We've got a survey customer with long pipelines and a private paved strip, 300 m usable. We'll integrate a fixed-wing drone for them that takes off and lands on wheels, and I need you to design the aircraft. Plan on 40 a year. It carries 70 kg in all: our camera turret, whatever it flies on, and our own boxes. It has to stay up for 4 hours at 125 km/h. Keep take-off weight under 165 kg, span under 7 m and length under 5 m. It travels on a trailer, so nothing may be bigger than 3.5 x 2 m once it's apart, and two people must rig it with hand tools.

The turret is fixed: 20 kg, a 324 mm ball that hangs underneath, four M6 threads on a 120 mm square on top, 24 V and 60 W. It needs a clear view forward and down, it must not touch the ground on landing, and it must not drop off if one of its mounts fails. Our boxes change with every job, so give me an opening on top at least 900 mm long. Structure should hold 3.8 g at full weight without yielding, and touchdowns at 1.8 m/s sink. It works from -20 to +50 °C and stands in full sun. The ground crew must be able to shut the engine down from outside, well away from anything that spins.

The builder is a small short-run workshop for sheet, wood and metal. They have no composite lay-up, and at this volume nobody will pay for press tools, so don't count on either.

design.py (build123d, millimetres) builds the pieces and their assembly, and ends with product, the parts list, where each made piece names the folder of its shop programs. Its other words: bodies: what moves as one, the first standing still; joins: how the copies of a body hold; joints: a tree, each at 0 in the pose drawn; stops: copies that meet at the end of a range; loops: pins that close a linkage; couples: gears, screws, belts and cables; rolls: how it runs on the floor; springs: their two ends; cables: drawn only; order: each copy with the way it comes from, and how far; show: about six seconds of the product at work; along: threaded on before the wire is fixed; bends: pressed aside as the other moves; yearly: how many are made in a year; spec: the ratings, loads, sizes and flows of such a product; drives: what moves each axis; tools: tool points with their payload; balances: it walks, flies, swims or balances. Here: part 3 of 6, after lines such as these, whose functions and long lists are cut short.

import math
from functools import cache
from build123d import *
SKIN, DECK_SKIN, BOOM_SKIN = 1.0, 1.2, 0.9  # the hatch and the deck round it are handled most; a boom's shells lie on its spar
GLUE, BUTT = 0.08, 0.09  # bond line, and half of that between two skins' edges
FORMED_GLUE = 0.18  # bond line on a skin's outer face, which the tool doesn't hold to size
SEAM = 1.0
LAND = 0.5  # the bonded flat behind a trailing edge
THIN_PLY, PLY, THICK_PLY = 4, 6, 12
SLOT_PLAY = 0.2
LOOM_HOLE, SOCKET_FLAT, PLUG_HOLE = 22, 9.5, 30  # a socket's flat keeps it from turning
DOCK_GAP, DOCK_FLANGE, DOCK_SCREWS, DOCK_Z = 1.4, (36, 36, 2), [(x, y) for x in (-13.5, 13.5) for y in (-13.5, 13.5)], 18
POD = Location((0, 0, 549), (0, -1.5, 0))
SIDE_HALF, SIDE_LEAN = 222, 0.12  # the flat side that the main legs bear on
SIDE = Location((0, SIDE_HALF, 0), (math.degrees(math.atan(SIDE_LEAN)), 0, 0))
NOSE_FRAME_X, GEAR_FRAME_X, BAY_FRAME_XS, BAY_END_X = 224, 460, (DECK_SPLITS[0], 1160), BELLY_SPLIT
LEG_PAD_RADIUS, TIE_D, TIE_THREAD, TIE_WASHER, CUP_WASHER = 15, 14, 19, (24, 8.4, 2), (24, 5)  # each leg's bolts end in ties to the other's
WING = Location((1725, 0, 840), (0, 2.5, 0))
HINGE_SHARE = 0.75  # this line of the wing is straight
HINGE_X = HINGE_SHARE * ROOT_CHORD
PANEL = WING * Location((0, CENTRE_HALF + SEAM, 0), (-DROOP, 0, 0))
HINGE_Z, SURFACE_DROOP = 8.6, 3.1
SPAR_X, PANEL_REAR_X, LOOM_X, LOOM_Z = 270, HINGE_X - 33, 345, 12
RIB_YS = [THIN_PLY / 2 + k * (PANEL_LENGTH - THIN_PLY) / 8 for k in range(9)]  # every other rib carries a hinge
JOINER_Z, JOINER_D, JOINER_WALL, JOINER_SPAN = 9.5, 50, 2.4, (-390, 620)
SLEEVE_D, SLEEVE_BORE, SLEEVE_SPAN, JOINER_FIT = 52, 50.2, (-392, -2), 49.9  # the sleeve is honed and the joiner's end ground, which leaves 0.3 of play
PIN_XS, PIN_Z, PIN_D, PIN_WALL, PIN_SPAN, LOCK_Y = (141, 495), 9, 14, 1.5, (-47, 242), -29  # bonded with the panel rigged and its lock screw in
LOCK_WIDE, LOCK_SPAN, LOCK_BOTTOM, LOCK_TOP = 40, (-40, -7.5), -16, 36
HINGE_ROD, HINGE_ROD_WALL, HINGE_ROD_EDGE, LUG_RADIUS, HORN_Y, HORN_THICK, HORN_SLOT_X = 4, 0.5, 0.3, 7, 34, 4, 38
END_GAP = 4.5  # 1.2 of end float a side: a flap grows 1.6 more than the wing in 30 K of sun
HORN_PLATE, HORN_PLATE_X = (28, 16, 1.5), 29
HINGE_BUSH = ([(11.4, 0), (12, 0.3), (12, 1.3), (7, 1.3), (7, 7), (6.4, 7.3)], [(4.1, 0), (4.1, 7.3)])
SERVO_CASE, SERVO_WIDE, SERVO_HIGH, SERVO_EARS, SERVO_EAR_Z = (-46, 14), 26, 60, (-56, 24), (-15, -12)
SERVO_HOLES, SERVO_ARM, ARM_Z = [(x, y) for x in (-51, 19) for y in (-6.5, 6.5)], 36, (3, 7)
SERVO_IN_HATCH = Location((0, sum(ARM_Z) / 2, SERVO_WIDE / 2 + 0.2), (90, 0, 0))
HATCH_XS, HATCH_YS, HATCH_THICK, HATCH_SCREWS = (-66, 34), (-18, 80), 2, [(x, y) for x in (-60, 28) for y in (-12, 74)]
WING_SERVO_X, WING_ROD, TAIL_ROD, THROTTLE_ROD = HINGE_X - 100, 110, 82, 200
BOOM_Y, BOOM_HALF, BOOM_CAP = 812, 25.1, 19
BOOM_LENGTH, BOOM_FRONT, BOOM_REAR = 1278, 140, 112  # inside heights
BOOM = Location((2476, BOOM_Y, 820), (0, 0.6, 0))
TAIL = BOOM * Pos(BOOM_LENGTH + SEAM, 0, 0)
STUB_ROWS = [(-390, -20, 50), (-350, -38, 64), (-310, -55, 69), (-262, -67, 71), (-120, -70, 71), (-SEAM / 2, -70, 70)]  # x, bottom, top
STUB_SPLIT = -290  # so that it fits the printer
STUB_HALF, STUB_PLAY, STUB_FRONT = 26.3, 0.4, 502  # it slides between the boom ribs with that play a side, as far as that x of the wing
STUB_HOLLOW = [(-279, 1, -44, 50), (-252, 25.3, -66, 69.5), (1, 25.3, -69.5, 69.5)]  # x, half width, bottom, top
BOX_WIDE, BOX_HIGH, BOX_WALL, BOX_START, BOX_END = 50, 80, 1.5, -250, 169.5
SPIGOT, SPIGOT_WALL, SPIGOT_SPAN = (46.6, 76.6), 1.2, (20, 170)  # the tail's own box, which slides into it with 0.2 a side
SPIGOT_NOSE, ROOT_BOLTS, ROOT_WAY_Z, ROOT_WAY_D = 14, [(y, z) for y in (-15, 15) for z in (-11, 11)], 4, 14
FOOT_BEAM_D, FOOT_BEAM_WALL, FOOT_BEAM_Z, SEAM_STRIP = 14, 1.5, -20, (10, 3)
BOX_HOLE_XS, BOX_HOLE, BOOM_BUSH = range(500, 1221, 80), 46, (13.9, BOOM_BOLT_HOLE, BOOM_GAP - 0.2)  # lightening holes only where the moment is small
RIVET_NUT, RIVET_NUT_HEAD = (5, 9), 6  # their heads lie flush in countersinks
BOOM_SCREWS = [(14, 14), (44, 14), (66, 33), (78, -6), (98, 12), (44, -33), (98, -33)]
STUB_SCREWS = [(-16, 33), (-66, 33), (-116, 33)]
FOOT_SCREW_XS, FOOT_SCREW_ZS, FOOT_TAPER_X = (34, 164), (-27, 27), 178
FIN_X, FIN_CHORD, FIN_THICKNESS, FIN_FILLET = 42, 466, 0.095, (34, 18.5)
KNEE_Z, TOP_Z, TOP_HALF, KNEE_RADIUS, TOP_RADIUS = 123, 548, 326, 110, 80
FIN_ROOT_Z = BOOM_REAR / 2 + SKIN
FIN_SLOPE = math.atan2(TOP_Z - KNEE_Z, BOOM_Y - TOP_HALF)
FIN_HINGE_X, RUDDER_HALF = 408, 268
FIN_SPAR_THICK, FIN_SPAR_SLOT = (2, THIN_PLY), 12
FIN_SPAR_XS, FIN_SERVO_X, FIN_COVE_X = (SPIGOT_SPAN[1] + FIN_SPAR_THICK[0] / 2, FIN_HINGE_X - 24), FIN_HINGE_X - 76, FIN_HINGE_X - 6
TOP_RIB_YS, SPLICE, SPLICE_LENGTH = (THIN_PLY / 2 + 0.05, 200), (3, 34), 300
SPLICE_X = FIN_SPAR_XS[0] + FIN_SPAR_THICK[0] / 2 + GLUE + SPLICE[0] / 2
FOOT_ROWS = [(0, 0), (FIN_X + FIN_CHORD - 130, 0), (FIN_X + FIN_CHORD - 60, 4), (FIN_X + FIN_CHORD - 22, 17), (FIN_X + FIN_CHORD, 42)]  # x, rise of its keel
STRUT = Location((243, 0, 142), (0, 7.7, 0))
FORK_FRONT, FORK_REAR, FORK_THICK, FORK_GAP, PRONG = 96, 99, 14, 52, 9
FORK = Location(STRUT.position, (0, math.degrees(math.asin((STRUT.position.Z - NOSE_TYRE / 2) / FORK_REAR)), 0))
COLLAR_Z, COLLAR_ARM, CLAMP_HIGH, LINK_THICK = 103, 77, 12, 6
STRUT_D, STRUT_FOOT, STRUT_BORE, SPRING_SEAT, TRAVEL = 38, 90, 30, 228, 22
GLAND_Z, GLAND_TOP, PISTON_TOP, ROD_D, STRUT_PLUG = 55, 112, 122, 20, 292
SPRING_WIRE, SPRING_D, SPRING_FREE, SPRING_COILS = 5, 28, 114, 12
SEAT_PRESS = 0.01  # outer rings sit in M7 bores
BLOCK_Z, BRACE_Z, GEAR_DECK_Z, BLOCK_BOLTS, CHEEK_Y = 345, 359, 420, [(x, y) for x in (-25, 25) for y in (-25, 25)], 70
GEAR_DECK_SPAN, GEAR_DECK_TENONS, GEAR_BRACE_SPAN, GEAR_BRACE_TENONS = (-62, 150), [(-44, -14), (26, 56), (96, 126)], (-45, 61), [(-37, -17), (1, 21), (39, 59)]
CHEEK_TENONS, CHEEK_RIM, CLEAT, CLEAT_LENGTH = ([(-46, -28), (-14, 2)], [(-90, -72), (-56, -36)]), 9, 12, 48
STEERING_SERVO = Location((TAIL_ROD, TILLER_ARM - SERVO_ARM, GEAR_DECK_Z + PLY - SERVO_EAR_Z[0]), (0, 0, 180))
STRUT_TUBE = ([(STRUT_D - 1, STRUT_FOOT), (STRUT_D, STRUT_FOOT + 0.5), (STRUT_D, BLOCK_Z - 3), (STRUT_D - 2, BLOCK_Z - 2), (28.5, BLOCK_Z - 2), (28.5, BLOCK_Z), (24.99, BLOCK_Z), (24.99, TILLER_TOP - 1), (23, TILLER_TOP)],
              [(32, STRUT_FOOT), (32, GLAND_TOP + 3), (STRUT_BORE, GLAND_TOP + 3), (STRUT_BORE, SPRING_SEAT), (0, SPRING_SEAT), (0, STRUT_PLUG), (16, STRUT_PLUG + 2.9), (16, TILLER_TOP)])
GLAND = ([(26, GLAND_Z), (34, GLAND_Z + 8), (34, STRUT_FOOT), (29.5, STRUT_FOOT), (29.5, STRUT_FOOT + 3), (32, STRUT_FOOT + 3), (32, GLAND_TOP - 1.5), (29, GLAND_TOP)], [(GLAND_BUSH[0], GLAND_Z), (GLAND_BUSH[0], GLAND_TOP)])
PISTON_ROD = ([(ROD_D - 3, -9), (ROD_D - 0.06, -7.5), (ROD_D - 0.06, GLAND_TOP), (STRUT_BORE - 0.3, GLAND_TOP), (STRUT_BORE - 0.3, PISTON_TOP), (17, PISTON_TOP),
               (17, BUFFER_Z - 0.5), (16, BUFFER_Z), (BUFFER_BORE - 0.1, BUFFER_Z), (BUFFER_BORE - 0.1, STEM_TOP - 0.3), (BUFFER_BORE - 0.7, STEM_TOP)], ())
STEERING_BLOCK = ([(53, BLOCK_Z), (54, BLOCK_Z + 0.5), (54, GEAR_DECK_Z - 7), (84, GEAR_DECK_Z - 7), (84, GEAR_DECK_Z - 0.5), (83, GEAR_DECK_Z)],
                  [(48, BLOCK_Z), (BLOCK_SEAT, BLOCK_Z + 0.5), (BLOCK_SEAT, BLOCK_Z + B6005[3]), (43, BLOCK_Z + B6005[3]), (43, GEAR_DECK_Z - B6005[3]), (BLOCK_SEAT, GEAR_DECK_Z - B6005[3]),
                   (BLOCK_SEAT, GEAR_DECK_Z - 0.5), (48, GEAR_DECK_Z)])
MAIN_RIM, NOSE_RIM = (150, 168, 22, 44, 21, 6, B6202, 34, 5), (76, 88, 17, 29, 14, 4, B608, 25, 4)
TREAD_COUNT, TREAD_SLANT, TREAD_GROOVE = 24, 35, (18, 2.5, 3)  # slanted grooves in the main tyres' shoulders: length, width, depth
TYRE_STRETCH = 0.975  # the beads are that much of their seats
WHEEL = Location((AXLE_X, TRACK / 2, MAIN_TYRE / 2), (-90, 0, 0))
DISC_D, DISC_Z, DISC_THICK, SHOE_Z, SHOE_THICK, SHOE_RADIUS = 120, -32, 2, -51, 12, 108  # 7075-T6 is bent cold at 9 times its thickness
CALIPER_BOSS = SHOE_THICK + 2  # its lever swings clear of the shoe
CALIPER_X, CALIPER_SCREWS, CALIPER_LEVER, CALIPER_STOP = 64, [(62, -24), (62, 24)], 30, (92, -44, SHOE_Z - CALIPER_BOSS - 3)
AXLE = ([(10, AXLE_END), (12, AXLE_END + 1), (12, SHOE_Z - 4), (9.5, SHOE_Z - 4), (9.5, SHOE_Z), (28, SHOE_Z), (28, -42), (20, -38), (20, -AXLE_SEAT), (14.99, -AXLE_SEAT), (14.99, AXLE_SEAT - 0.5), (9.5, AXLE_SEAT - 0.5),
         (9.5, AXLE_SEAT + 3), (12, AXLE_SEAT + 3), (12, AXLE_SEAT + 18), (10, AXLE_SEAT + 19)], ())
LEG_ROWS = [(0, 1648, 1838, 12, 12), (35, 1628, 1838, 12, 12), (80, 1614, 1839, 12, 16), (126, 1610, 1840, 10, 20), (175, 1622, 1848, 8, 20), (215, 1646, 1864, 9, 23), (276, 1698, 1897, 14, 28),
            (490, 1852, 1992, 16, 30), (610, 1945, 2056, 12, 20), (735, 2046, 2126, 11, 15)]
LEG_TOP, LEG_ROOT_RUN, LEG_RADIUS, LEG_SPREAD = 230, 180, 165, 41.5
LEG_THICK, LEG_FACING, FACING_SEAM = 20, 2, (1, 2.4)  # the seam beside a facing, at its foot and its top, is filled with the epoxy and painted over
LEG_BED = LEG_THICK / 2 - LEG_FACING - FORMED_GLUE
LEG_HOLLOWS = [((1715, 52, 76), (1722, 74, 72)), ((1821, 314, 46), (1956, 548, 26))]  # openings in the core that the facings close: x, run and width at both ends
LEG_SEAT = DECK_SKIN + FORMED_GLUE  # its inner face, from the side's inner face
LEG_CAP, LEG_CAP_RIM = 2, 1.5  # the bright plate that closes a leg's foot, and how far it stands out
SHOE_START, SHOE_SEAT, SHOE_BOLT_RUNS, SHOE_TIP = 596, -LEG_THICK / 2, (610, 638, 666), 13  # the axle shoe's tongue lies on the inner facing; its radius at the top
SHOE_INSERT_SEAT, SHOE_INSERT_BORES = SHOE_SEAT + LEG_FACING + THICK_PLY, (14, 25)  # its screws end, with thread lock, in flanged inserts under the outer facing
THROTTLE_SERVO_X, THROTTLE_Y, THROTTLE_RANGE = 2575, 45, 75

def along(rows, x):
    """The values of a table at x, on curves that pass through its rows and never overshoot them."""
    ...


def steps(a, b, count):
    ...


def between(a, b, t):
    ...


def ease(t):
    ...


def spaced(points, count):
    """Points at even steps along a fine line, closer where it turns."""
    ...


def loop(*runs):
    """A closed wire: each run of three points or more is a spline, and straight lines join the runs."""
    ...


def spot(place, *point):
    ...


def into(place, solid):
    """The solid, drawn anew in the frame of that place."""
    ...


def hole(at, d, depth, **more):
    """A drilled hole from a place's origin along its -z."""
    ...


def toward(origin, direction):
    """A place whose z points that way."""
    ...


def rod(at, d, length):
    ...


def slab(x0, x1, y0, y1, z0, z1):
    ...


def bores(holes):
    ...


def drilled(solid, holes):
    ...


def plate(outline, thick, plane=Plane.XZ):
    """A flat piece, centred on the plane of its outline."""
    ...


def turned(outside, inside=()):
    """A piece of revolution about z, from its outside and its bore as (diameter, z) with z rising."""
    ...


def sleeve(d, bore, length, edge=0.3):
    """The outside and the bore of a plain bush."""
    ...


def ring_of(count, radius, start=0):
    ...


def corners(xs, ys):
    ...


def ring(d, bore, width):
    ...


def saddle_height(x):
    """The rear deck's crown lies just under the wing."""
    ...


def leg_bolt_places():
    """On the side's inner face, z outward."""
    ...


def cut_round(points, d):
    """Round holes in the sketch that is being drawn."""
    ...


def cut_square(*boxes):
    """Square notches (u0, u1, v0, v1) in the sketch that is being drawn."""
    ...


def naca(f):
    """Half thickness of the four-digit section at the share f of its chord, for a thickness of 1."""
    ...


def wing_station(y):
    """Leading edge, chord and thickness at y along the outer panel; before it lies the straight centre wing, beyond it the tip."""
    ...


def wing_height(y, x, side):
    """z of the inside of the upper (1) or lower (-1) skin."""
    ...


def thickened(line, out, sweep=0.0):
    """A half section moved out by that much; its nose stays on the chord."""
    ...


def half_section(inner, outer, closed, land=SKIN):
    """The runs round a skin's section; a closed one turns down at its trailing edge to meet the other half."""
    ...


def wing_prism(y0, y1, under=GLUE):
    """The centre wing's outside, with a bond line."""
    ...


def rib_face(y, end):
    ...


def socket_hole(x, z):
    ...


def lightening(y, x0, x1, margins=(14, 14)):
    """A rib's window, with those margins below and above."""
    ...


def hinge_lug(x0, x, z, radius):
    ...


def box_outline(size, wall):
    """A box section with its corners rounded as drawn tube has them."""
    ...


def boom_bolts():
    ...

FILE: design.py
def make_end_rib():
    with BuildSketch() as rib:
        add(rib_face(0, 725))
        cut_round([(SPAR_X, JOINER_Z)], SLEEVE_D + 0.2)
        cut_round([(x, PIN_Z) for x in PIN_XS], PIN_D + 0.3)
        add(socket_hole(LOOM_X, LOOM_Z), mode=Mode.SUBTRACT)
        cut_round([(x, z + 0.1) for x, z in boom_bolts()], 12)
        add([lightening(0, *span) for span in ((35, 110), (172, 226), (375, 465), (548, 600))], mode=Mode.SUBTRACT)
    return plate(rib.sketch, PLY)


def make_tube(d, wall, span, edge=0.0):
    with BuildPart() as tube:
        with BuildSketch(Plane.XZ.offset(-span[0])):
            Circle(d / 2)
            if wall:
                Circle(d / 2 - wall, mode=Mode.SUBTRACT)
        extrude(amount=span[0] - span[1])
        if edge:
            chamfer(tube.edges().filter_by(GeomType.CIRCLE).group_by(SortBy.RADIUS)[-1], edge)
    return tube.part


def pin_holes():
    return [hole(Pos(0, LOCK_Y, PIN_D / 2 + 1), 6.2, PIN_D + 6)]


def make_wing_pin():
    return drilled(make_tube(PIN_D, PIN_WALL, PIN_SPAN, 1).solid(), pin_holes())


def lock_block_holes():
    return [hole(toward((0, LOCK_SPAN[1], 0), (0, 1, 0)), PIN_D + 0.25, LOCK_SPAN[1] - LOCK_SPAN[0] + 1), hole(Pos(0, LOCK_Y, LOCK_TOP), 6.6, LOCK_TOP - LOCK_BOTTOM + 1)]


def make_lock_block():
    return drilled(slab(-LOCK_WIDE / 2, LOCK_WIDE / 2, *LOCK_SPAN, LOCK_BOTTOM, LOCK_TOP), lock_block_holes())


def make_nut_plate(d):
    return turned([(3 * d + 1, 0), (3 * d + 1, 1.5), (d + 4, 1.5), (d + 4, d + 1.5)], [(d, 0), (d, d + 1.5)])


def make_loom_socket():
    """It sits in a panel whose face lies at z = 0."""
    with BuildPart() as socket:
        add(turned([(16, -20), (LOOM_HOLE - 0.1, -8), (LOOM_HOLE - 0.1, 0), (27, 0), (27, 2), (18, 2), (18, 12)]))
        add(slab(SOCKET_FLAT - 0.05, 20, -20, 20, -21, 0), mode=Mode.SUBTRACT)
    return socket.part


def make_loom_plug():
    """At the wing's root, on a loop of lead: it is screwed on by hand while the wing is held over the pod."""
    return turned([(23, 3), (23, 17), (18, 19), (12, 30)], [(18, 3), (18, 12), (0, 12), (0, 30)])


def make_dock_socket():
    """Its nose is tapered, to find the plug."""
    with BuildPart() as socket:
        add(turned([(16, -20), (LOOM_HOLE - 0.1, -8), (LOOM_HOLE - 0.1, 0), (27, 0), (27, 2), (18, 2), (18, 9), (15, 12)]))
        add(slab(SOCKET_FLAT - 0.05, 20, -20, 20, -21, 0), mode=Mode.SUBTRACT)
    return socket.part


def make_dock_plug():
    """As mated, from the socket's panel. Its shell floats 1 mm each way in the flange, and carries none of the joint's load."""
    seat = DOCK_GAP + THIN_PLY
    with BuildPart() as plug:
        with BuildSketch(Plane.XY.offset(seat)):
            RectangleRounded(*DOCK_FLANGE[:2], 4)
            cut_round([(0, 0)], 20)
            cut_round(DOCK_SCREWS, 3.2)
        extrude(amount=DOCK_FLANGE[2])
        add(turned([(23, 3), (23, 17), (16, 19), (10, 24), (10, 30)], [(21, 3), (18.2, 5), (18.2, 13), (0, 13), (0, 30)]))
    return plug.part


# ---------------------------------------------------------------- servos and linkages
def make_servo():
    with BuildPart() as case:
        add(slab(*SERVO_CASE, -SERVO_WIDE / 2, SERVO_WIDE / 2, -SERVO_HIGH, 0))
        fillet(case.edges().filter_by(Axis.Z), 2)
        add(slab(*SERVO_EARS, -11, 11, *SERVO_EAR_Z))
        add([rod(Pos(0, 0, -10), 10.1, 10), *(rod(Pos(x, y, SERVO_EAR_Z[0]), 4, 3) for x, y in SERVO_HOLES)], mode=Mode.SUBTRACT)
    return case.part


def lever(length, hub, tip):
    """The outline of an arm along x."""
    with BuildSketch() as arm:
        Polygon((0, -hub + 0.5), (length, -tip + 0.3), (length, tip - 0.3), (0, hub - 0.5), align=None)
        Circle(hub)
        with Locations((length, 0)):
            Circle(tip)
    return arm.sketch


def make_servo_arm():
    with BuildPart() as arm:
        extrude(Plane.XY.offset(ARM_Z[0]) * lever(SERVO_ARM, 7, 5), amount=ARM_Z[1] - ARM_Z[0])
        add(rod(Pos(0, 0, -9.9), 10, 9.9 + ARM_Z[0]))
        add(rod(Pos(SERVO_ARM, 0, 0), 4, 10), mode=Mode.SUBTRACT)
    return arm.part


def make_link_pin():
    return turned([(3.2, -4), (4, -3.6), (4, 0), (5, 0), (5, 6), (9, 6), (9, 8.5), (8, 9)])


def make_pushrod(length):
    with BuildPart() as link:
        add([rod(Pos(x, 0, -2.8), 11, 5.6) for x in (0, length)])
        add([rod(Location((x, 0, 0), (0, 90, 0)), d, size) for x, d, size in ((4, 4, length - 8), (4.4, 5.4, 16), (length - 20.4, 5.4, 16))])
        add([rod(Pos(x, 0, -3), 5.1, 6) for x in (0, length)], mode=Mode.SUBTRACT)
    return link.part


def linkage(servo, angle, length, aim):
    """Places of a servo, its arm, the pushrod that points at aim, and the two pins."""
    arm = servo * Rot(0, 0, angle)
    near = arm * Pos(SERVO_ARM, 0, ARM_Z[1])
    x, y, _ = spot(near.inverse(), *aim)
    push = near * Rot(0, 0, math.degrees(math.atan2(y, x)))
    return {"servo": servo, "arm": arm, "rod": push * Pos(0, 0, 3), "pins": [near, push * Pos(length, 0, 0)]}


def hatch_place(x, y, surface):
    """On the inside of a lower skin, whose height is surface(x, y), with the servo's shaft at x and its arm at y."""
    (x0, x1), ys = (x + HATCH_XS[0] - 8, x + HATCH_XS[1] + 8), (y + HATCH_YS[0] - 8, y + HATCH_YS[1] + 8)
    z0, z1 = (max(surface(u, v) for v in ys) + GLUE for u in (x0, x1))
    return Location((x, y, between(z0, z1, (x - x0) / (x1 - x0))), (0, -math.degrees(math.atan2(z1 - z0, x1 - x0)), 0))


def wing_hatch(bay):
    return hatch_place(WING_SERVO_X, RIB_YS[2 + 4 * bay] + HORN_Y, lambda x, y: wing_height(y, x, -1))


def throttle_hatch():
    return Rot(180, 0, 0) * hatch_place(THROTTLE_SERVO_X, -THROTTLE_Y, lambda x, y: 0.1 - saddle_height(x))


def hatch_outline(grow):
    with BuildSketch() as outline:
        with Locations((sum(HATCH_XS) / 2, sum(HATCH_YS) / 2)):
            RectangleRounded(HATCH_XS[1] - HATCH_XS[0] + 2 * grow, HATCH_YS[1] - HATCH_YS[0] + 2 * grow, 6 + grow)
    return outline.sketch


def opening_outline(hatch):
    """The way for a servo hatch through the skin, seen along z."""
    x, y, z = spot(hatch, sum(HATCH_XS) / 2, sum(HATCH_YS) / 2, -1)
    return Pos(x - sum(HATCH_XS) / 2, y - sum(HATCH_YS) / 2, z) * hatch_outline(0.6)


def servo_opening(hatch):
    return Solid.extrude(opening_outline(hatch).face().translate((0, 0, -12)), (0, 0, 24))


def make_servo_hatch():
    y0 = sum(ARM_Z) / 2 - SERVO_EAR_Z[0]
    with BuildPart() as hatch:
        extrude(hatch_outline(0), amount=-HATCH_THICK)
        add([slab(x0, x1, y0, y0 + 13, 0, SERVO_WIDE - 1.5) for x0, x1 in ((SERVO_EARS[0] - 1, SERVO_CASE[0] - 0.3), (SERVO_CASE[1] + 0.3, SERVO_EARS[1] + 1))])
        add([rod(SERVO_IN_HATCH * Pos(x, y, SERVO_EAR_Z[0] - 11.5), 2.8, 11.5) for x, y in SERVO_HOLES], mode=Mode.SUBTRACT)
        add([slab(-31, 31, -2.6, 2.6, -5, 1), *(rod(Pos(x, y, -5), 3.3, 6) for x, y in HATCH_SCREWS)], mode=Mode.SUBTRACT)
    return hatch.part


def make_hatch_frame():
    with BuildSketch() as frame:
        add(hatch_outline(8))
        cut_square((SERVO_EARS[0] - 3, SERVO_EARS[1] + 3, -5, 67))
        cut_round(HATCH_SCREWS, 2)
    return plate(frame.sketch, PLY)


def servo_window(servo):
    """The case's opening and the screws' pilot holes, for a servo that stands in a plate."""
    flat = lambda x, y: spot(servo, x, y, 0)[:2]
    x0, x1, half = SERVO_CASE[0] - 0.3, SERVO_CASE[1] + 0.3, SERVO_WIDE / 2 + 0.3
    return [Face(Wire.make_polygon([flat(x0, -half), flat(x1, -half), flat(x1, half), flat(x0, half)])), *(Face(Wire.make_circle(1.2, Plane((*flat(x, y), 0)))) for x, y in SERVO_HOLES)]

# ---------------------------------------------------------------- flaps, ailerons and ruddervators
@cache
def surface(name):
    """A control surface in the frame of its hinge: its parent, its place there, half its length, and its nose radius and chord along it."""
    if name == "ruddervator":
        size = lambda y: (fin_half(FIN_HINGE_X) - 0.6, FIN_X + FIN_CHORD - FIN_HINGE_X)
        return {"parent": fin_place(), "at": Pos(FIN_HINGE_X, 0, 0), "half": RUDDER_HALF - END_GAP, "size": size, "hatch": fin_hatch(), "rod": TAIL_ROD, "horn": (TAIL_ROD - (FIN_HINGE_X - FIN_SERVO_X), 21)}
    bay = ("flap", "aileron").index(name)
    middle = RIB_YS[2 + 4 * bay]
    size = lambda y: (wing_station(middle + y)[2] * naca(HINGE_SHARE) - 0.6, wing_station(middle + y)[1] * (1 - HINGE_SHARE))
    return {"parent": PANEL, "at": Location((HINGE_X, middle, HINGE_Z), (0, SURFACE_DROOP, 0)), "half": RIB_YS[2] - RIB_YS[0] - END_GAP, "size": size, "hatch": wing_hatch(bay), "rod": WING_ROD, "horn": (10, 22)}


def surface_linkage(name):
    s = surface(name)
    aim = spot(s["at"], s["horn"][0], HORN_Y, -s["size"](HORN_Y)[0] - s["horn"][1])
    return linkage(s["parent"] * s["hatch"] * SERVO_IN_HATCH, -90, s["rod"], spot(s["parent"], *aim))


def wedge(radius, chord, out=0.0):
    """The nose, a point on its arc, the tangent point and the trailing edge of a surface's upper half."""
    lean, r = math.asin(radius / chord), radius + out
    return [(-r, 0), (-r * math.sqrt(0.5), r * math.sqrt(0.5)), (r * math.sin(lean), r * math.cos(lean)), (chord + out * math.sin(lean), out * math.cos(lean))]


def surface_section(name, y):
    radius, chord = surface(name)["size"](y)
    inner, outer = ([(x, y, max(z, BUTT)) for x, z in wedge(radius, chord, out)] for out in (0, SKIN))
    rest = [outer[2], (chord - LAND, y, 0.95 * SKIN), (chord + LAND, y, 0.4 * SKIN), (chord + LAND, y, BUTT), inner[3], inner[2]]
    return Wire([Edge.make_three_point_arc(*outer[:3]), *(Edge.make_line(a, b) for a, b in zip(rest, rest[1:])), Edge.make_three_point_arc(*inner[2::-1]), Edge.make_line(inner[0], outer[0])])


def surface_slots():
    """Ways for the middle hinge and the horn."""
    with BuildSketch() as slots:
        for y, wide, end in ((0, THIN_PLY + 3, LUG_RADIUS + 5), (HORN_Y, HORN_THICK + 1.5, HORN_SLOT_X)):
            with Locations((end - 50, y)):
                SlotOverall(100, wide)
    return slots.sketch


def make_surface_skin(name):
    half = surface(name)["half"]
    with BuildPart() as skin:
        add(Solid.make_loft([surface_section(name, y) for y in (-half, half)], True))
        extrude(surface_slots(), amount=50, both=True, mode=Mode.SUBTRACT)
    return skin.part


def surface_rib_ys(name):
    return [-surface(name)["half"] + PLY / 2, HORN_Y + HORN_THICK / 2 + PLY / 2 + 0.1, surface(name)["half"] - PLY / 2]


def wedge_face(name, y, share):
    nose, _, tangent, tail = wedge(*surface(name)["size"](y), -GLUE)
    end = (between(tangent[0], tail[0], share), between(tangent[1], tail[1], share))
    low = lambda p: (p[0], -p[1])
    return Face(Wire([Edge.make_three_point_arc(tangent, nose, low(tangent)), Edge.make_line(low(tangent), low(end)), Edge.make_line(low(end), end), Edge.make_line(end, tangent)]))


def make_surface_rib(name, k):
    with BuildSketch() as rib:
        add(wedge_face(name, surface_rib_ys(name)[k] + PLY / 2, 0.8))
        cut_round([(0, 0)], 7.1)
    return plate(rib.sketch, PLY)


def horn_tip(name):
    s = surface(name)
    return spot((s["parent"] * s["at"]).inverse() * surface_linkage(name)["pins"][1], 0, 0, 0)[::2]


def horn_holes(name):
    x, z = horn_tip(name)
    return [hole(toward((0, -HORN_THICK / 2, 0), (0, -1, 0)), HINGE_ROD + 0.1, 9), hole(toward((x, -HORN_THICK / 2, z), (0, -1, 0)), 3.3, 9, tap=4)]


def horn_blank(name):
    (x, z), radius = horn_tip(name), surface(name)["size"](HORN_Y)[0]
    with BuildSketch() as horn:
        add(wedge_face(name, HORN_Y + HORN_THICK, 0.45))
        Polygon((7 if radius > 15 else 3, 0), (x - 5.5, z), (x + 4.5, z - 3), (HORN_SLOT_X - 5, -radius / 2), (HORN_SLOT_X - 5, 0), align=None)
        with Locations((x, z)):
            Circle(6)
    return plate(horn.sketch, HORN_THICK)


def make_horn(name):
    return drilled(horn_blank(name), horn_holes(name))


def horn_plate_place():
    """Over the ruddervator's horn on its outer skin, in the frame of its hinge."""
    _, _, (x0, z0), (x1, z1) = wedge(*surface("ruddervator")["size"](0), SKIN)
    return Location((HORN_PLATE_X, HORN_Y, along([(x0, z0), (x1, z1)], HORN_PLATE_X)[0]), (0, math.degrees(math.atan2(z0 - z1, x1 - x0)), 0)) * Pos(0, 0, FORMED_GLUE + HORN_PLATE[2] / 2)


def make_horn_plate():
    with BuildSketch() as cover:
        RectangleRounded(*HORN_PLATE[:2], 4)
    return plate(cover.sketch, HORN_PLATE[2], Plane.XY)


def make_hinge_bush():
    return turned(*HINGE_BUSH)


# ---------------------------------------------------------------- booms
def boom_runs(half, low, high, open_half=0.0, cap=BOOM_CAP):
    """The right half of a boom's section from its keel up, as two runs of (y, z). An open top ends open_half from the middle."""
    quarter = [(math.cos(t) ** 0.8, math.sin(t) ** 0.8) for t in steps(0, math.pi / 2 - 1e-9, 120)]
    quarter = [(round(y / 25, 7), z / BOOM_CAP) for y, z in spaced([(25 * y, BOOM_CAP * z) for y, z in quarter], 8)]
    return [[(half * u, low + cap - cap * v) for u, v in quarter[::-1]], [(between(open_half, half, u), high - cap + cap * v) for u, v in quarter]]


def boom_section(x, inner, outer):
    return loop(*([(x, max(y, BUTT), z) for y, z in run] for run in [*outer, *(run[::-1] for run in inner[::-1])]))


def boom_face(x, half, low, high, cap=BOOM_CAP):
    keel, top = boom_runs(half, low, high, 0, cap)
    other = lambda run: [(-y, z) for y, z in run[::-1]]
    return loop(*([(x, y, z) for y, z in run] for run in (other(keel)[:-1] + keel, top + other(top)[1:])))


def boom_high(x):
    return between(BOOM_FRONT, BOOM_REAR, x / BOOM_LENGTH) / 2


def side_holes(points, y, d, depth, **more):
    return [hole(toward((x, y, z), (0, y, 0)), d, depth, **more) for x, z in points]


def boom_holes():
    return side_holes(BOOM_SCREWS, BOOM_HALF + 3, 3.4, 6)


def make_boom_shell():
    sections = [boom_section(x, boom_runs(BOOM_HALF, -h, h), boom_runs(BOOM_HALF + BOOM_SKIN, -h - BOOM_SKIN, h + BOOM_SKIN, 0, BOOM_CAP + BOOM_SKIN)) for x, h in ((x, boom_high(x)) for x in (0, BOOM_LENGTH))]
    return drilled(Solid.make_loft(sections, True), boom_holes())


def boom_bolt_places():
    """On the boom's middle plane, z to the right."""
    return [BOOM.inverse() * WING * toward((x, BOOM_Y, z), (0, 1, 0)) for x, z in boom_bolts()]


def boom_bolt_holes():
    return [hole(at * Pos(0, 0, 30), BOOM_BUSH[0] + 0.1, 62) for at in boom_bolt_places()]


@cache
def boom_root():
    """The boom's root: it fills the notch in the wing, and its two tongues lap the skins."""
    wing = BOOM.inverse() * WING
    outside = lambda x: boom_face(x, STUB_HALF, along(STUB_ROWS, x)[0] - SKIN, along(STUB_ROWS, x)[1] + SKIN, BOOM_CAP + SKIN)
    with BuildPart() as stub:
        add(Solid.make_loft([outside(x) for x in steps(STUB_ROWS[0][0], STUB_ROWS[-1][0], 10)]))
        add(Solid.make_loft([boom_face(*row) for row in STUB_HOLLOW], True), mode=Mode.SUBTRACT)
        add(wing * (wing_prism(BOOM_Y - 40, BOOM_Y + 40) & slab(0, STUB_FRONT, 0, 1000, -100, 100)), mode=Mode.SUBTRACT)
        add(bores([*boom_bolt_holes(), *side_holes(STUB_SCREWS, 30, 3.4, 60)]), mode=Mode.SUBTRACT)
    return stub.part


def make_boom_stub():
    with BuildPart() as stub:
        add(boom_root())
        split(bisect_by=Plane.YZ.offset(STUB_SPLIT))
    return stub.part


def make_boom_fairing(face):
    """The tip of the upper or lower tongue."""
    with BuildPart() as tongue:
        add(boom_root())
        add(slab(STUB_ROWS[0][0] - 1, STUB_SPLIT, -30, 30, *sorted((10, 100 * face))), mode=Mode.INTERSECT)
    return tongue.part


def foot_screws():
    """The front pair, then the rear pair."""
    return corners(FOOT_SCREW_XS, FOOT_SCREW_ZS)


def boom_spar_holes():
    sides, feet = (BOX_WIDE / 2, -BOX_WIDE / 2), [(x + BOOM_LENGTH + SEAM, z) for x, z in foot_screws()]
    screws = [h for y in sides for h in side_holes(STUB_SCREWS + BOOM_SCREWS, y, RIVET_NUT[0], 6, countersink=RIVET_NUT_HEAD) + side_holes(feet, y, 3.2, 6)]
    return screws + boom_bolt_holes() + side_holes([(x, 0) for x in BOX_HOLE_XS], BOX_WIDE / 2, BOX_HOLE, BOX_WIDE + 16)


def make_boom_spar():
    with BuildPart() as spar:
        extrude(Plane.YZ.offset(BOX_START) * box_outline((BOX_WIDE, BOX_HIGH), BOX_WALL), amount=BOOM_LENGTH + SEAM + BOX_END - BOX_START)
        add(bores(boom_spar_holes()), mode=Mode.SUBTRACT)
    return spar.part


def make_boom_bulkhead():
    """It keeps the spar square near each end, and carries a plug. x is up."""
    wide, high = (size - 2 * (BOX_WALL + GLUE) for size in (BOX_WIDE, BOX_HIGH))
    with BuildSketch() as wall:
        with Locations((-DOCK_Z, 0)):
            RectangleRounded(high, wide, 2)
        cut_round([(0, 0)], PLUG_HOLE)
        cut_round(DOCK_SCREWS, 2)
    return plate(wall.sketch, THIN_PLY, Plane.XY)


def seam_strip_place(face):
    """Behind the shells' upper (1) or lower (-1) seam, y along the boom."""
    slope = math.degrees(math.atan2(BOOM_FRONT - BOOM_REAR, 2 * BOOM_LENGTH))
    return Location((BOOM_LENGTH / 2, 0, face * (boom_high(BOOM_LENGTH / 2) - 0.17 - SEAM_STRIP[1] / 2)), (0, face * slope, 0)) * Rot(0, 0, 90)


def spigot_holes():
    front, rear = foot_screws()[:2], foot_screws()[2:]
    nuts = [h for y in (SPIGOT[0] / 2, -SPIGOT[0] / 2) for h in side_holes(front, y, RIVET_NUT[0], 6, countersink=RIVET_NUT_HEAD) + side_holes(rear, y, 3.2, 6)]
    return nuts + side_holes([(x, 0) for x in (70, 124)], SPIGOT[0] / 2, 40, SPIGOT[0] + 16)


def make_tail_spigot():
    with BuildPart() as spigot:
        extrude(Plane.YZ.offset(SPIGOT_SPAN[0]) * box_outline(SPIGOT, SPIGOT_WALL), amount=SPIGOT_SPAN[1] - SPIGOT_SPAN[0])
        add(bores(spigot_holes()), mode=Mode.SUBTRACT)
    return spigot.part


def make_spigot_nose():
    """It leads the spigot in, and carries the tail's socket on its face at z = 0. x is up."""
    wide, high = (size - 2 * (SPIGOT_WALL + GLUE) for size in SPIGOT)
    with BuildPart() as nose:
        for z, less in ((0, 9), (-SPIGOT_NOSE, 0.5)):
            with BuildSketch(Plane.XY.offset(z)):
                RectangleRounded(SPIGOT[1] - less, SPIGOT[0] - less, 3)
        loft()
        with BuildSketch(Plane.XY.offset(-SPIGOT_NOSE)):
            RectangleRounded(high, wide, 2)
        extrude(amount=-8)
        with BuildSketch(Plane.XY.offset(-3)):
            RectangleRounded(high - 8, wide - 8, 3)
        extrude(amount=-SPIGOT_NOSE - 8, mode=Mode.SUBTRACT)
        extrude(socket_hole(DOCK_Z, 0), amount=4, both=True, mode=Mode.SUBTRACT)
    return nose.part


def root_block_blank():
    """It closes the spigot, and the fin's front spar is bolted to it."""
    with BuildSketch() as block:
        RectangleRounded(*(size - 2 * (SPIGOT_WALL + GLUE) for size in SPIGOT), 2)
    return plate(block.sketch, THICK_PLY)


def root_block_holes():
    face, half = -THICK_PLY / 2, SPIGOT[0] / 2 - SPIGOT_WALL - GLUE
    screws = [hole(toward((side * half, 0, z), (side, 0, 0)), 2.5, 13, tap=3) for side in (1, -1) for z in FOOT_SCREW_ZS]
    ways = side_holes([(0, ROOT_WAY_Z)], face, ROOT_WAY_D, 18) + side_holes([(0, FOOT_BEAM_Z)], face, FOOT_BEAM_D + 0.25, 18)
    return side_holes(ROOT_BOLTS, face, 4.2, 16, tap=5) + screws + ways


def make_root_block():
    return drilled(root_block_blank(), root_block_holes())


def make_rivet_nut():
    d, length = RIVET_NUT
    return turned([(d, -length), (d, (d - RIVET_NUT_HEAD) / 2), (RIVET_NUT_HEAD, 0)], [(3, -length), (3, -4), (4, -4), (4, 0)])


# ---------------------------------------------------------------- tail
def fin_half(x):
    return FIN_CHORD * FIN_THICKNESS * naca(min(max((x - FIN_X) / FIN_CHORD, 0), 1))


def fin_foil(out=0.0, end=FIN_X + FIN_CHORD):
    return thickened([(x, fin_half(x)) for x in (between(FIN_X, end, t * t * (3 - t) / 2) for t in steps(0, 1, 20))], out)


def fin_turns():
    """Centre, radius, first and last angle of the knee and of the bend into the top panel, as (y, z)."""
    lean = math.pi / 2 - FIN_SLOPE
    return [((-KNEE_RADIUS, KNEE_Z - KNEE_RADIUS * math.tan(lean / 2)), KNEE_RADIUS, 0, lean), ((TOP_HALF - BOOM_Y - TOP_RADIUS * math.tan(FIN_SLOPE / 2), TOP_Z - TOP_RADIUS), TOP_RADIUS, lean, math.pi / 2)]


def fin_line(out, z0, y1):
    """The fin's middle line from z0 up to y1 from the aircraft's middle, moved outward by out."""
    knee, top = ([(0, y + (r + out) * math.cos(a), z + (r + out) * math.sin(a)) for a in steps(a0, a1, 2)] for (y, z), r, a0, a1 in fin_turns())
    return [Edge.make_line((0, out, z0), knee[0]), Edge.make_three_point_arc(*knee), Edge.make_line(knee[2], top[0]), Edge.make_three_point_arc(*top), Edge.make_line(top[2], (0, y1 - BOOM_Y, TOP_Z + out))]


def slope_place():
    """The middle of the sloping panel in the tail's frame: y down the slope, z outward."""
    return Location(fin_line(0, 0, 0)[2] @ 0.5, (-math.degrees(FIN_SLOPE), 0, 0))


def fin_place():
    return TAIL * slope_place()


def fin_hatch():
    return hatch_place(FIN_SERVO_X, HORN_Y, lambda x, y: -fin_half(x))


def fin_sweep(runs, side, z0, y1):
    section = Face(loop(*([(x, side * v, z0) for x, v in run] for run in runs)))
    return into(slope_place(), Solid.sweep(section, Wire(fin_line(0, z0, y1))))


def rudder_notch():
    with BuildSketch() as notch:
        with Locations((FIN_COVE_X + 100, 0)):
            RectangleRounded(200, 2 * RUDDER_HALF + THIN_PLY + 1, 3.2)
    return notch.sketch


def make_fin_skin(side):
    with BuildPart() as skin:
        add(fin_sweep(half_section(fin_foil(), fin_foil(SKIN), True), side, FIN_ROOT_Z + 0.1, 0.05))
        extrude(rudder_notch(), amount=30, both=True, mode=Mode.SUBTRACT)
        if side < 0:
            add(servo_opening(fin_hatch()), mode=Mode.SUBTRACT)
    return skin.part


def fin_rib_places():
    """The three hinge ribs, then the top panel's two; z outward."""
    return [fin_place() * Pos(0, y, 0) for y in (-RUDDER_HALF, 0, RUDDER_HALF)] + [TAIL * Pos(0, y - BOOM_Y, TOP_Z) for y in TOP_RIB_YS]


def fin_slot(k):
    """How far outside the fin's middle line the ribs meet that spar."""
    return 0 if k else round(fin_half(FIN_SPAR_XS[0])) - FIN_SPAR_SLOT


def make_fin_spar(k):
    """One plate from the foot to the middle of the top panel, slotted from outside for the ribs."""
    thick = FIN_SPAR_THICK[k]
    half = min(fin_half(FIN_SPAR_XS[k] + dx) for dx in (-thick / 2, thick / 2)) - GLUE
    outer, inner = (fin_line(out, -34, 2 * TOP_RIB_YS[0]) for out in (half, -half))
    slot, low = THIN_PLY / 2 + SLOT_PLAY / 2, fin_slot(k) - 0.1
    with BuildSketch() as spar:
        add(Plane.YZ.to_local_coords(Face(Wire([*outer, Edge.make_line(outer[-1] @ 1, inner[-1] @ 1), *inner[::-1], Edge.make_line(inner[0] @ 0, outer[0] @ 0)]))))
        for at in (TAIL.inverse() * at for i, at in enumerate(fin_rib_places()) if i != 3):
            Polygon(*(spot(at, 0, y, z)[1:] for y, z in ((-slot, low), (slot, low), (slot, 40), (-slot, 40))), align=None, mode=Mode.SUBTRACT)
        if k == 0:
            Rectangle(2 * (BOOM_HALF - GLUE), 72)
            cut_round([(0, ROOT_WAY_Z)], ROOT_WAY_D)
            cut_round(ROOT_BOLTS, 5.2)
            cut_round([spot(slope_place(), 0, side * y, 0)[1:] for side in (1, -1) for y in steps(32, RUDDER_HALF - 32, 6)], 18)
        cut_round([(0, FOOT_BEAM_Z)], FOOT_BEAM_D + 0.15)
    return plate(spar.sketch, thick)


def make_fin_rib(kind):
    """A "hinge" rib, the "top" panel's, or the "middle" one at the seam."""
    upper = fin_foil(-GLUE, FIN_SPAR_XS[1] + 10 if kind == "hinge" else FIN_X + FIN_CHORD - 25)
    with BuildSketch() as rib:
        add(Face(loop(upper[::-1], [(x, -z) for x, z in upper])))
        if kind == "hinge":
            add(hinge_lug(FIN_SPAR_XS[1], FIN_HINGE_X, 0, LUG_RADIUS - 1))
            cut_round([(FIN_HINGE_X, 0)], HINGE_ROD + 0.1)
        if kind != "middle":
            cut_square(*((x - thick / 2 - SLOT_PLAY / 2, x + thick / 2 + SLOT_PLAY / 2, -40, fin_slot(k) + 0.1) for k, (x, thick) in enumerate(zip(FIN_SPAR_XS, FIN_SPAR_THICK))))
        else:
            cut_square((SPLICE_X - 2, SPLICE_X + 2, -SPLICE[1] / 2 - 0.1, SPLICE[1] / 2 + 0.1))
        for x, length in ((118, 70), (255, 100)):
            with Locations((x, 0)):
                SlotOverall(length, 18, mode=Mode.SUBTRACT)
    return plate(rib.sketch, THIN_PLY)


def make_fin_fillet():
    """The blend from the foot into the fin's leading edge; it leaves room for the bead on the skins' seam."""
    reach, high = FIN_FILLET
    x, z0 = FIN_X + 8, FIN_ROOT_Z + GLUE
    outside = [(u - 0.4 * (v == 0), v, z0 - 1) for u, v in fin_foil(SKIN + FORMED_GLUE)]
    with BuildPart() as blend:
        for t in steps(0.25, math.pi / 2, 6):
            with BuildSketch(Plane.XY.offset(z0 + high * (math.cos(0.25) - math.cos(t)))):
                with Locations((x, 0)):
                    Ellipse(x - FIN_X + 2.6 + (reach - 2.6) * (1 - math.sin(t)) / (1 - math.sin(0.25)), between(9, 8, math.sin(t)))
        loft()
        add([Solid.extrude(Face(loop(outside[::-1], [(u, -v, z) for u, v, z in outside])), (0, 0, 40)), slab(FIN_X + 2, 200, -20, 20, 0, 200)], mode=Mode.SUBTRACT)
    return blend.part


def foot_size(x):
    """Half width, keel and half of the open top inside the fin's foot."""
    opened = ease((x - FIN_X + 10) / 70)
    return between(BOOM_HALF, fin_half(x), ease((x - FOOT_TAPER_X) / 170)), along(FOOT_ROWS, x)[0] - BOOM_REAR / 2, max(fin_half(max(x, FIN_X + 40)) * opened, 0.22)


def foot_stations():
    return [between(0, FIN_X + FIN_CHORD - 2, between(t, ease(t), 0.7)) for t in steps(0, 1, 30)]


def foot_runs(x):
    half, low, top = foot_size(x)
    shelf, keel = max(1 - top / half, 0) ** 0.3, SKIN * math.hypot(1, foot_size(x + 1)[1] - low)
    return boom_runs(half, low, FIN_ROOT_Z - SKIN * shelf, top), boom_runs(half + SKIN, low - keel, FIN_ROOT_Z, top + SKIN * (1 - shelf) ** 1.6, BOOM_CAP + SKIN)


def foot_holes():
    return side_holes(foot_screws(), BOOM_HALF + 3, 3.4, 6)


def make_foot_shell():
    return drilled(Solid.make_loft([boom_section(x, *foot_runs(x)) for x in foot_stations()]), foot_holes())


# ---------------------------------------------------------------- nose gear
def make_strut_tube():
    return turned(*STRUT_TUBE)


def make_gland():
    return turned(*GLAND)


def cross_hole(x, z, half, d, **more):
    return hole(toward((x, half, z), (0, 1, 0)), d, 2 * half + 4, **more)


def piston_holes():
    return [cross_hole(0, 0, ROD_D / 2, 5.8, ream=6.03)]


def make_piston_rod():
    return drilled(turned(*PISTON_ROD), piston_holes())


def make_strut_spring():
    return ring(SPRING_D, SPRING_D - 2 * SPRING_WIRE, SPRING_SEAT - PISTON_TOP)


def steering_block_holes():
    return [hole(Pos(x, y, GEAR_DECK_Z), 4.2, 12, tap=5) for x, y in BLOCK_BOLTS]


def make_steering_block():
    return drilled(turned(*STEERING_BLOCK), steering_block_holes())


def fork_outline():
    outer, inner = FORK_GAP / 2 + PRONG, FORK_GAP / 2
    side = [(-FORK_FRONT - 8, 10), (-55, 10), (-22, 18), (6, 18), (24, outer), (FORK_REAR + 10, outer), (FORK_REAR + 10, inner), (30, inner), (15, ROD_D / 2 + 0.2), (-22, ROD_D / 2 + 0.2)]
    with BuildSketch() as fork:
        Polygon(*[(x, -y) for x, y in side], *side[::-1], align=None)
        fillet([v for v in fork.vertices() if -FORK_FRONT < v.X < FORK_REAR], 5)
        with Locations((-FORK_FRONT - 10, 0)):
            SlotOverall(52, LINK_THICK + 0.3, mode=Mode.SUBTRACT)
    return fork.sketch


def fork_holes():
    return [cross_hole(-FORK_FRONT, 0, 10, 4.8, ream=4.98), cross_hole(0, 0, 18, 5.8, ream=5.98), cross_hole(FORK_REAR, 0, FORK_GAP / 2 + PRONG, 8.1)]


def make_fork():
    return drilled(plate(fork_outline(), FORK_THICK, Plane.XY), fork_holes())


def clamp_outline(bore, arm, forked):
    """A slit collar with its arm along -x and its pinch screw's lugs along +x."""
    r = bore / 2 + 6
    with BuildSketch() as collar:
        Polygon((-arm - 8, -10), (r + 14, -10), (r + 14, 10), (-arm - 8, 10), align=None)
        Circle(r)
        fillet([v for v in collar.vertices() if abs(v.X) < r and abs(v.Y) > 5], 5)
        Circle(bore / 2, mode=Mode.SUBTRACT)
        cut_square((0, r + 20, -1.75, 1.75))
        if forked:
            with Locations((-arm - 10, 0)):
                SlotOverall(44, LINK_THICK + 0.3, mode=Mode.SUBTRACT)
    return collar.sketch


def pinch_place(bore):
    return toward((bore / 2 + 12, 10, 0), (0, 1, 0))


def set_screw_place(bore):
    return Rot(0, 0, 40) * toward((0, bore / 2 + 6, 0), (0, 1, 0))


def clamp_holes(bore, arm, forked):
    tip = cross_hole(-arm, 0, 10, 4.8, ream=4.98) if forked else hole(Pos(-arm, 0, CLAMP_HIGH / 2), 3.3, CLAMP_HIGH + 4, tap=4)
    return [hole(pinch_place(bore), 4.2, 25, tap=5), hole(pinch_place(bore), 5.5, 10), hole(set_screw_place(bore), 4.2, 12, tap=5), tip]


def make_clamp(bore, arm, forked):
    return drilled(plate(clamp_outline(bore, arm, forked), CLAMP_HIGH, Plane.XY), clamp_holes(bore, arm, forked))


def make_set_screw():
    return turned([(3.8, -6), (5, -5.4), (5, 0)])


def link_ends():
    return STRUT * Pos(-COLLAR_ARM, 0, COLLAR_Z), FORK * Pos(-FORK_FRONT, 0, 0)


def link_length():
    return math.dist(*(at.position for at in link_ends()))


def link_place():
    top, foot = (at.position for at in link_ends())
    return Location(Plane(top, x_dir=foot - top, z_dir=(foot - top).cross(Vector(0, 1, 0))))


def link_blank():
    return plate(hinge_lug(0, link_length(), 0, 7), LINK_THICK)


def link_holes():
    return [cross_hole(x, 0, LINK_THICK / 2, 5.1) for x in (0, link_length())]


def make_torque_link():
    return drilled(link_blank(), link_holes())


def tenoned(span, tenons):
    """The outline of a plate that lies between the cheeks."""
    with BuildSketch() as outline:
        for (x0, x1), half in [(span, CHEEK_Y - PLY / 2 - GLUE), *((tenon, CHEEK_Y + PLY / 2) for tenon in tenons)]:
            with Locations(((x0 + x1) / 2, 0)):
                Rectangle(x1 - x0, 2 * half)
    return outline.sketch


def make_gear_deck():
    with BuildSketch() as deck:
        add(tenoned(GEAR_DECK_SPAN, GEAR_DECK_TENONS))
        cut_round([(0, 0)], 38)
        cut_round(BLOCK_BOLTS, 5.5)
        add(servo_window(STEERING_SERVO), mode=Mode.SUBTRACT)
    return plate(deck.sketch, PLY, Plane.XY)


def make_gear_brace():
    """With the deck it takes the strut's bending as a couple."""
    with BuildSketch() as brace:
        add(tenoned(GEAR_BRACE_SPAN, GEAR_BRACE_TENONS))
        cut_round([(0, 0)], STEERING_BLOCK[0][1][0] + 0.15)
    return plate(brace.sketch, THICK_PLY, Plane.XY)


def cheek_span():
    return NOSE_FRAME_X + THIN_PLY / 2 + GLUE, GEAR_FRAME_X - THIN_PLY / 2 - GLUE


def cheek_mortises(k):
    """In the nose frame (0) or the gear frame (1)."""
    half = PLY / 2 + GLUE
    return [(y - half, y + half, z0 - GLUE, z1 + GLUE) for y in (CHEEK_Y, -CHEEK_Y) for z0, z1 in CHEEK_TENONS[k]]


def make_gear_cheek():
    seen = lambda x, z: spot(POD.inverse() * STRUT, x, 0, z)[::2]
    top, (x0, x1) = [seen(x, GEAR_DECK_Z + PLY + CHEEK_RIM) for x in (-100, 200)], cheek_span()
    with BuildSketch() as cheek:
        Polygon((x0, -66), (x1, -104), (x1, along(top, x1)[0]), (x0, along(top, x0)[0]), align=None)
        for x, tenons in zip((x0, x1), CHEEK_TENONS):
            for z0, z1 in tenons:
                with Locations((x, (z0 + z1) / 2)):
                    Rectangle(2 * THIN_PLY, z1 - z0)
        for z, thick, tenons in ((GEAR_DECK_Z + PLY / 2, PLY, GEAR_DECK_TENONS), (BRACE_Z, THICK_PLY, GEAR_BRACE_TENONS)):
            for a, b in tenons:
                low, high = z - thick / 2 - GLUE, z + thick / 2 + GLUE
                Polygon(seen(a - GLUE, low), seen(b + GLUE, low), seen(b + GLUE, high), seen(a - GLUE, high), align=None, mode=Mode.SUBTRACT)
        cut_round([(x1 - 55, -58)], 40)
    return plate(cheek.sketch, PLY)


# ---------------------------------------------------------------- wheels and brakes
def rim_profile(rim):
    seat, flange, half, _, hub_half, _, bearing, *_ = rim
    return ([(seat - 1, 0), (seat, 0.5), (seat, half - 3), (flange, half - 3), (flange, half - 0.5), (flange - 1, half)],
            [(bearing[2] - 4, 0), (bearing[2] - 4, hub_half - bearing[3]), (bearing[2] - SEAT_PRESS, hub_half - bearing[3]), (bearing[2] - SEAT_PRESS, hub_half - 0.5), (bearing[2] + 1, hub_half), (seat - 6, hub_half), (seat - 6, half)])


def rim_windows(rim):
    """Three openings between the spokes."""
    seat, _, _, hub, *_ = rim
    with BuildSketch() as windows:
        Circle(seat / 2 - 5)
        Circle(hub / 2 + 2, mode=Mode.SUBTRACT)
        with PolarLocations(seat / 4, 3):
            Rectangle(seat / 2, 0.06 * seat + 10, mode=Mode.SUBTRACT)
        fillet(windows.vertices(), 4.5)
    return windows.sketch


def make_rim_half(rim):
    seat, _, half, hub, _, web_thick, _, bolt_radius, bolt = rim
    with BuildPart() as wheel:
        add(turned(*rim_profile(rim)))
        with BuildSketch(Plane.XY.offset(web_thick)):
            Circle(seat / 2 - 3)
            Circle(hub / 2, mode=Mode.SUBTRACT)
        extrude(amount=half, mode=Mode.SUBTRACT)
        extrude(rim_windows(rim), amount=half, dir=(0, 0, 1), mode=Mode.SUBTRACT)
        with PolarLocations(bolt_radius, 3):
            Hole(bolt / 2 + 0.25)
    return wheel.part


def make_tyre(d, wide, rim, treads=0):
    seat, flange, bead, r = TYRE_STRETCH * rim[0] / 2, rim[1] / 2 + 1, rim[2] - 3, d / 2
    with BuildPart() as tyre:
        with BuildSketch(Plane.XZ):
            with BuildLine():
                Polyline((flange, bead), (seat, bead), (seat, -bead), (flange, -bead))
                shoulder = (r - 0.16 * wide, 0.4 * wide)
                ThreePointArc((flange, -bead), ((flange + shoulder[0]) / 2, -wide / 2), (shoulder[0], -shoulder[1]))
                ThreePointArc((shoulder[0], -shoulder[1]), (r, 0), shoulder)
                ThreePointArc(shoulder, ((flange + shoulder[0]) / 2, wide / 2), (flange, bead))
            make_face()
            cut_square(*((r - 3 - abs(z) / 5, r + 1, z - 1, z + 1) for z in (-0.27 * wide, -0.1 * wide, 0.1 * wide, 0.27 * wide)))
        revolve(axis=Axis.Z)
        long, across, deep = TREAD_GROOVE
        seats = [Rot(0, 0, 360 * (k + side / 4) / treads) * Location((r - 0.1 * wide, 0, side * 0.33 * wide), (0, 90 - side * 32, 0)) * Rot(0, 0, 90 + side * (90 + TREAD_SLANT))
                 for k in range(treads) for side in (1, -1)]
        if seats:
            add([at * slab(-long / 6, long, -across / 2, across / 2, -deep, 8) for at in seats], mode=Mode.SUBTRACT)
    return tyre.part


def make_spacer(size):
    return turned(*sleeve(*size))


def make_axle():
    return turned(*AXLE)


def make_brake_disc():
    with BuildSketch() as disc:
        Circle(DISC_D / 2)
        cut_round([(0, 0)], 44)
        cut_round(ring_of(3, MAIN_RIM[7]), 5.5)
        cut_round(ring_of(18, DISC_D / 2 - 8), 5)
        cut_round([p for start in (40, 80) for p in ring_of(3, MAIN_RIM[7], start)], 17)
    return plate(disc.sketch, DISC_THICK, Plane.XY)


def make_caliper():
    """The cable's sheath seats in the arm over its lever."""
    with BuildPart() as caliper:
        add(slab(47, 80, -31, 31, SHOE_Z, DISC_Z + 8))
        fillet(caliper.edges().filter_by(Axis.Z), 6)
        add(rod(Pos(CALIPER_X, 0, SHOE_Z - CALIPER_BOSS), 22, CALIPER_BOSS))
        x, y, z = CALIPER_STOP
        add([slab(70, x + 8, y, -26, SHOE_Z, SHOE_Z + 7), slab(x - 8, x + 8, y, y + 8, z - 6, SHOE_Z)])
        add([rod(toward(CALIPER_STOP, (0, 1, 0)), 4.2, 9), rod(Pos(0, 0, DISC_Z - 0.3), DISC_D + 3, DISC_THICK + 0.6), rod(Pos(CALIPER_X, 0, SHOE_Z - CALIPER_BOSS), 10.1, 8), *(rod(Pos(x, y, SHOE_Z), 5, 12) for x, y in CALIPER_SCREWS)], mode=Mode.SUBTRACT)
    return caliper.part


def make_caliper_lever():
    with BuildPart() as arm:
        extrude(Plane.XY.offset(-5) * lever(CALIPER_LEVER, 8, 5), amount=4, dir=(0, 0, 1))
        add(rod(Pos(0, 0, -1), 10, 8.9))
    return arm.part


def make_cable_stop():
    return turned([(6.1, -THIN_PLY - 4), (6.1, 0), (10, 0), (10, 2), (7, 2), (7, 12)], [(4.1, -THIN_PLY - 4), (4.1, 12)])


def make_equaliser():
    """One wire runs round it from brake to brake, so that both pull alike."""
    return turned([(13, -2.8), (13, -2), (8, -2), (8, 2), (13, 2), (13, 2.8)], [(5.1, -2.8), (5.1, 2.8)])

# ---------------------------------------------------------------- main legs
def leg_place(run):
    """On the right leg's middle line at that run, in the pod's frame: y outward, z up the leg."""
    start = SIDE * Pos(0, LEG_SEAT + LEG_THICK / 2, LEG_TOP)
    turn = math.radians(LEG_SPREAD) - math.atan(SIDE_LEAN)
    swung = min(max((run - LEG_ROOT_RUN) / LEG_RADIUS, 0), turn)
    bend = Pos(0, LEG_RADIUS, -min(run, LEG_ROOT_RUN)) * Rot(math.degrees(swung), 0, 0) * Pos(0, -LEG_RADIUS, 0)
    return start * bend * Pos(0, 0, -max(run - LEG_ROOT_RUN - turn * LEG_RADIUS, 0))


def facing_edges(run, face):
    """Front and rear edge of the outer (1) or inner (-1) facing. The sweep loads the outer one most at its rear edge and the inner one at its front, so they lie that way."""
    x0, x1, *edges = along(LEG_ROWS, run)
    front, rear = edges[::-face]
    return x0 + front, x1 - rear


def leg_section(run):
    """The core: a bed for each facing, between two rounded edges."""
    runs = []
    for k, out in enumerate((-1, 1)):
        tip, quarters = along(LEG_ROWS, run)[k], []
        for face in (out, -out):
            edge = facing_edges(run, face)[k]
            lip = math.asin(FACING_SEAM[1] / abs(tip - edge))
            quarters.append([(edge + out * FACING_SEAM[0], face * LEG_BED), *((between(edge, tip, math.sin(t)), face * LEG_THICK / 2 * math.cos(t)) for t in steps(lip, math.pi / 2, 6))])
        runs += [quarters[0][:1], quarters[0][1:] + quarters[1][-2:0:-1], quarters[1][:1]]
    return leg_place(run) * loop(*runs)


def facing_section(run, face):
    (x0, x1), y0, y1 = facing_edges(run, face), face * (LEG_THICK / 2 - LEG_FACING), face * LEG_THICK / 2
    return leg_place(run) * Wire.make_polygon([(x0, y0), (x1, y0), (x1, y1), (x0, y1)])


def leg_top_cut():
    """The corner that the wing takes, as (x, height on the pod's side)."""
    with BuildSketch() as top:
        Polygon((1728, LEG_TOP + 5), (1745, 220), (1850, 192), (1850, LEG_TOP + 5), align=None)
        fillet(top.vertices().sort_by(Axis.X)[1], 30)
    return top.sketch


def leg_loft(section):
    with BuildPart() as leg:
        add(Solid.make_loft([section(run) for run in steps(0, LEG_ROWS[-1][0], 60)]))
        add(SIDE * plate(leg_top_cut(), 100).solid(), mode=Mode.SUBTRACT)
    return into(leg_lying(), leg.part.solid())


@cache
def leg_blank():
    return leg_loft(leg_section)


def leg_middle(run):
    return sum(along(LEG_ROWS, run)[:2]) / 2


def shank_place(run, y=0):
    """On the leg's middle, that far out from its middle plane; z outward."""
    return leg_place(run) * Location((leg_middle(run), y, 0), (-90, 0, 0))


def leg_hollow(ends):
    """Its outline on the middle plane, in the leg's own frame."""
    top = ends[0][1]
    with BuildSketch() as hollow:
        for x, run, wide in ends:
            with Locations((x, run - top)):
                Circle(wide / 2)
        make_hull()
    return leg_lying().inverse() * leg_place(top) * LYING * hollow.face()


def leg_holes():
    """For the four bolts; they are drilled through core and facings in one jig."""
    return [hole(leg_lying().inverse() * at * Pos(0, 0, LEG_SEAT + LEG_THICK + 2), 8.2, LEG_THICK + 7) for at in leg_bolt_places()]


def shoe_screw_holes(d, floor=-LEG_THICK):
    return [hole(leg_lying().inverse() * shank_place(run, LEG_THICK / 2), d, LEG_THICK / 2 - floor) for run in SHOE_BOLT_RUNS]


def facing_holes(face):
    return leg_holes() + shoe_screw_holes(8.4) * (face < 0)


def make_cup_washer():
    d, high = CUP_WASHER
    return turned([(d, -high), (d, -2), (d - 4, 0)], [(8.4, -high), (8.4, -4.76), (17.92, 0)])


def leg_lying():
    """The leg's own frame: its two ends lie level, outer face up."""
    top, foot = ((leg_place(run) * Pos((x0 + x1) / 2, 0, 0)).position for run, x0, x1, *_ in (LEG_ROWS[0], LEG_ROWS[-1]))
    return Location(Plane(top, x_dir=foot - top, z_dir=Vector(1, 0, 0).cross(foot - top)))


def make_main_leg():
    with BuildPart() as core:
        add(leg_blank())
        extrude([leg_hollow(ends) for ends in LEG_HOLLOWS], amount=LEG_THICK, both=True, mode=Mode.SUBTRACT)
    return drilled(core.part, leg_holes() + shoe_screw_holes(SHOE_INSERT_BORES[0]) + shoe_screw_holes(SHOE_INSERT_BORES[1], SHOE_INSERT_SEAT))


def make_leg_facing(face):
    """Its cut edges are broken and dressed smooth. It is etched, primed, and pressed on the core with toughened epoxy."""
    return drilled(leg_loft(lambda run: facing_section(run, face)), facing_holes(face))


def leg_cap_place():
    return leg_place(LEG_ROWS[-1][0] + FORMED_GLUE + LEG_CAP / 2) * LYING


def make_leg_cap():
    """It is bonded on the end grain, and stops at the shoe."""
    foot, x0, x1, *_ = LEG_ROWS[-1]
    with BuildSketch() as cap:
        with Locations((leg_middle(foot), 0)):
            SlotOverall(x1 - x0 + 2 * LEG_CAP_RIM, LEG_THICK + 2 * LEG_CAP_RIM)
        cut_square((0, 3000, -50, SHOE_SEAT + 0.4))
    return plate(cap.sketch, LEG_CAP)


def axle_place():
    """On the axle at the shoe's outer face, in the pod's frame."""
    return Pos(spot(POD.inverse() * WHEEL, 0, 0, SHOE_Z))


def shoe_sizes():
    """From the axle up to the bend; and the run along the leg at which the tongue leaves the bend."""
    turn, seat = math.radians(LEG_SPREAD), axle_place().inverse() * leg_place(SHOE_START) * Pos(0, SHOE_SEAT, 0)
    reach, tangent = -seat.position.Y / math.sin(turn), (SHOE_RADIUS + SHOE_THICK) * math.tan(turn / 2)
    return seat.position.Z - reach * math.cos(turn) - tangent, SHOE_START + reach - tangent
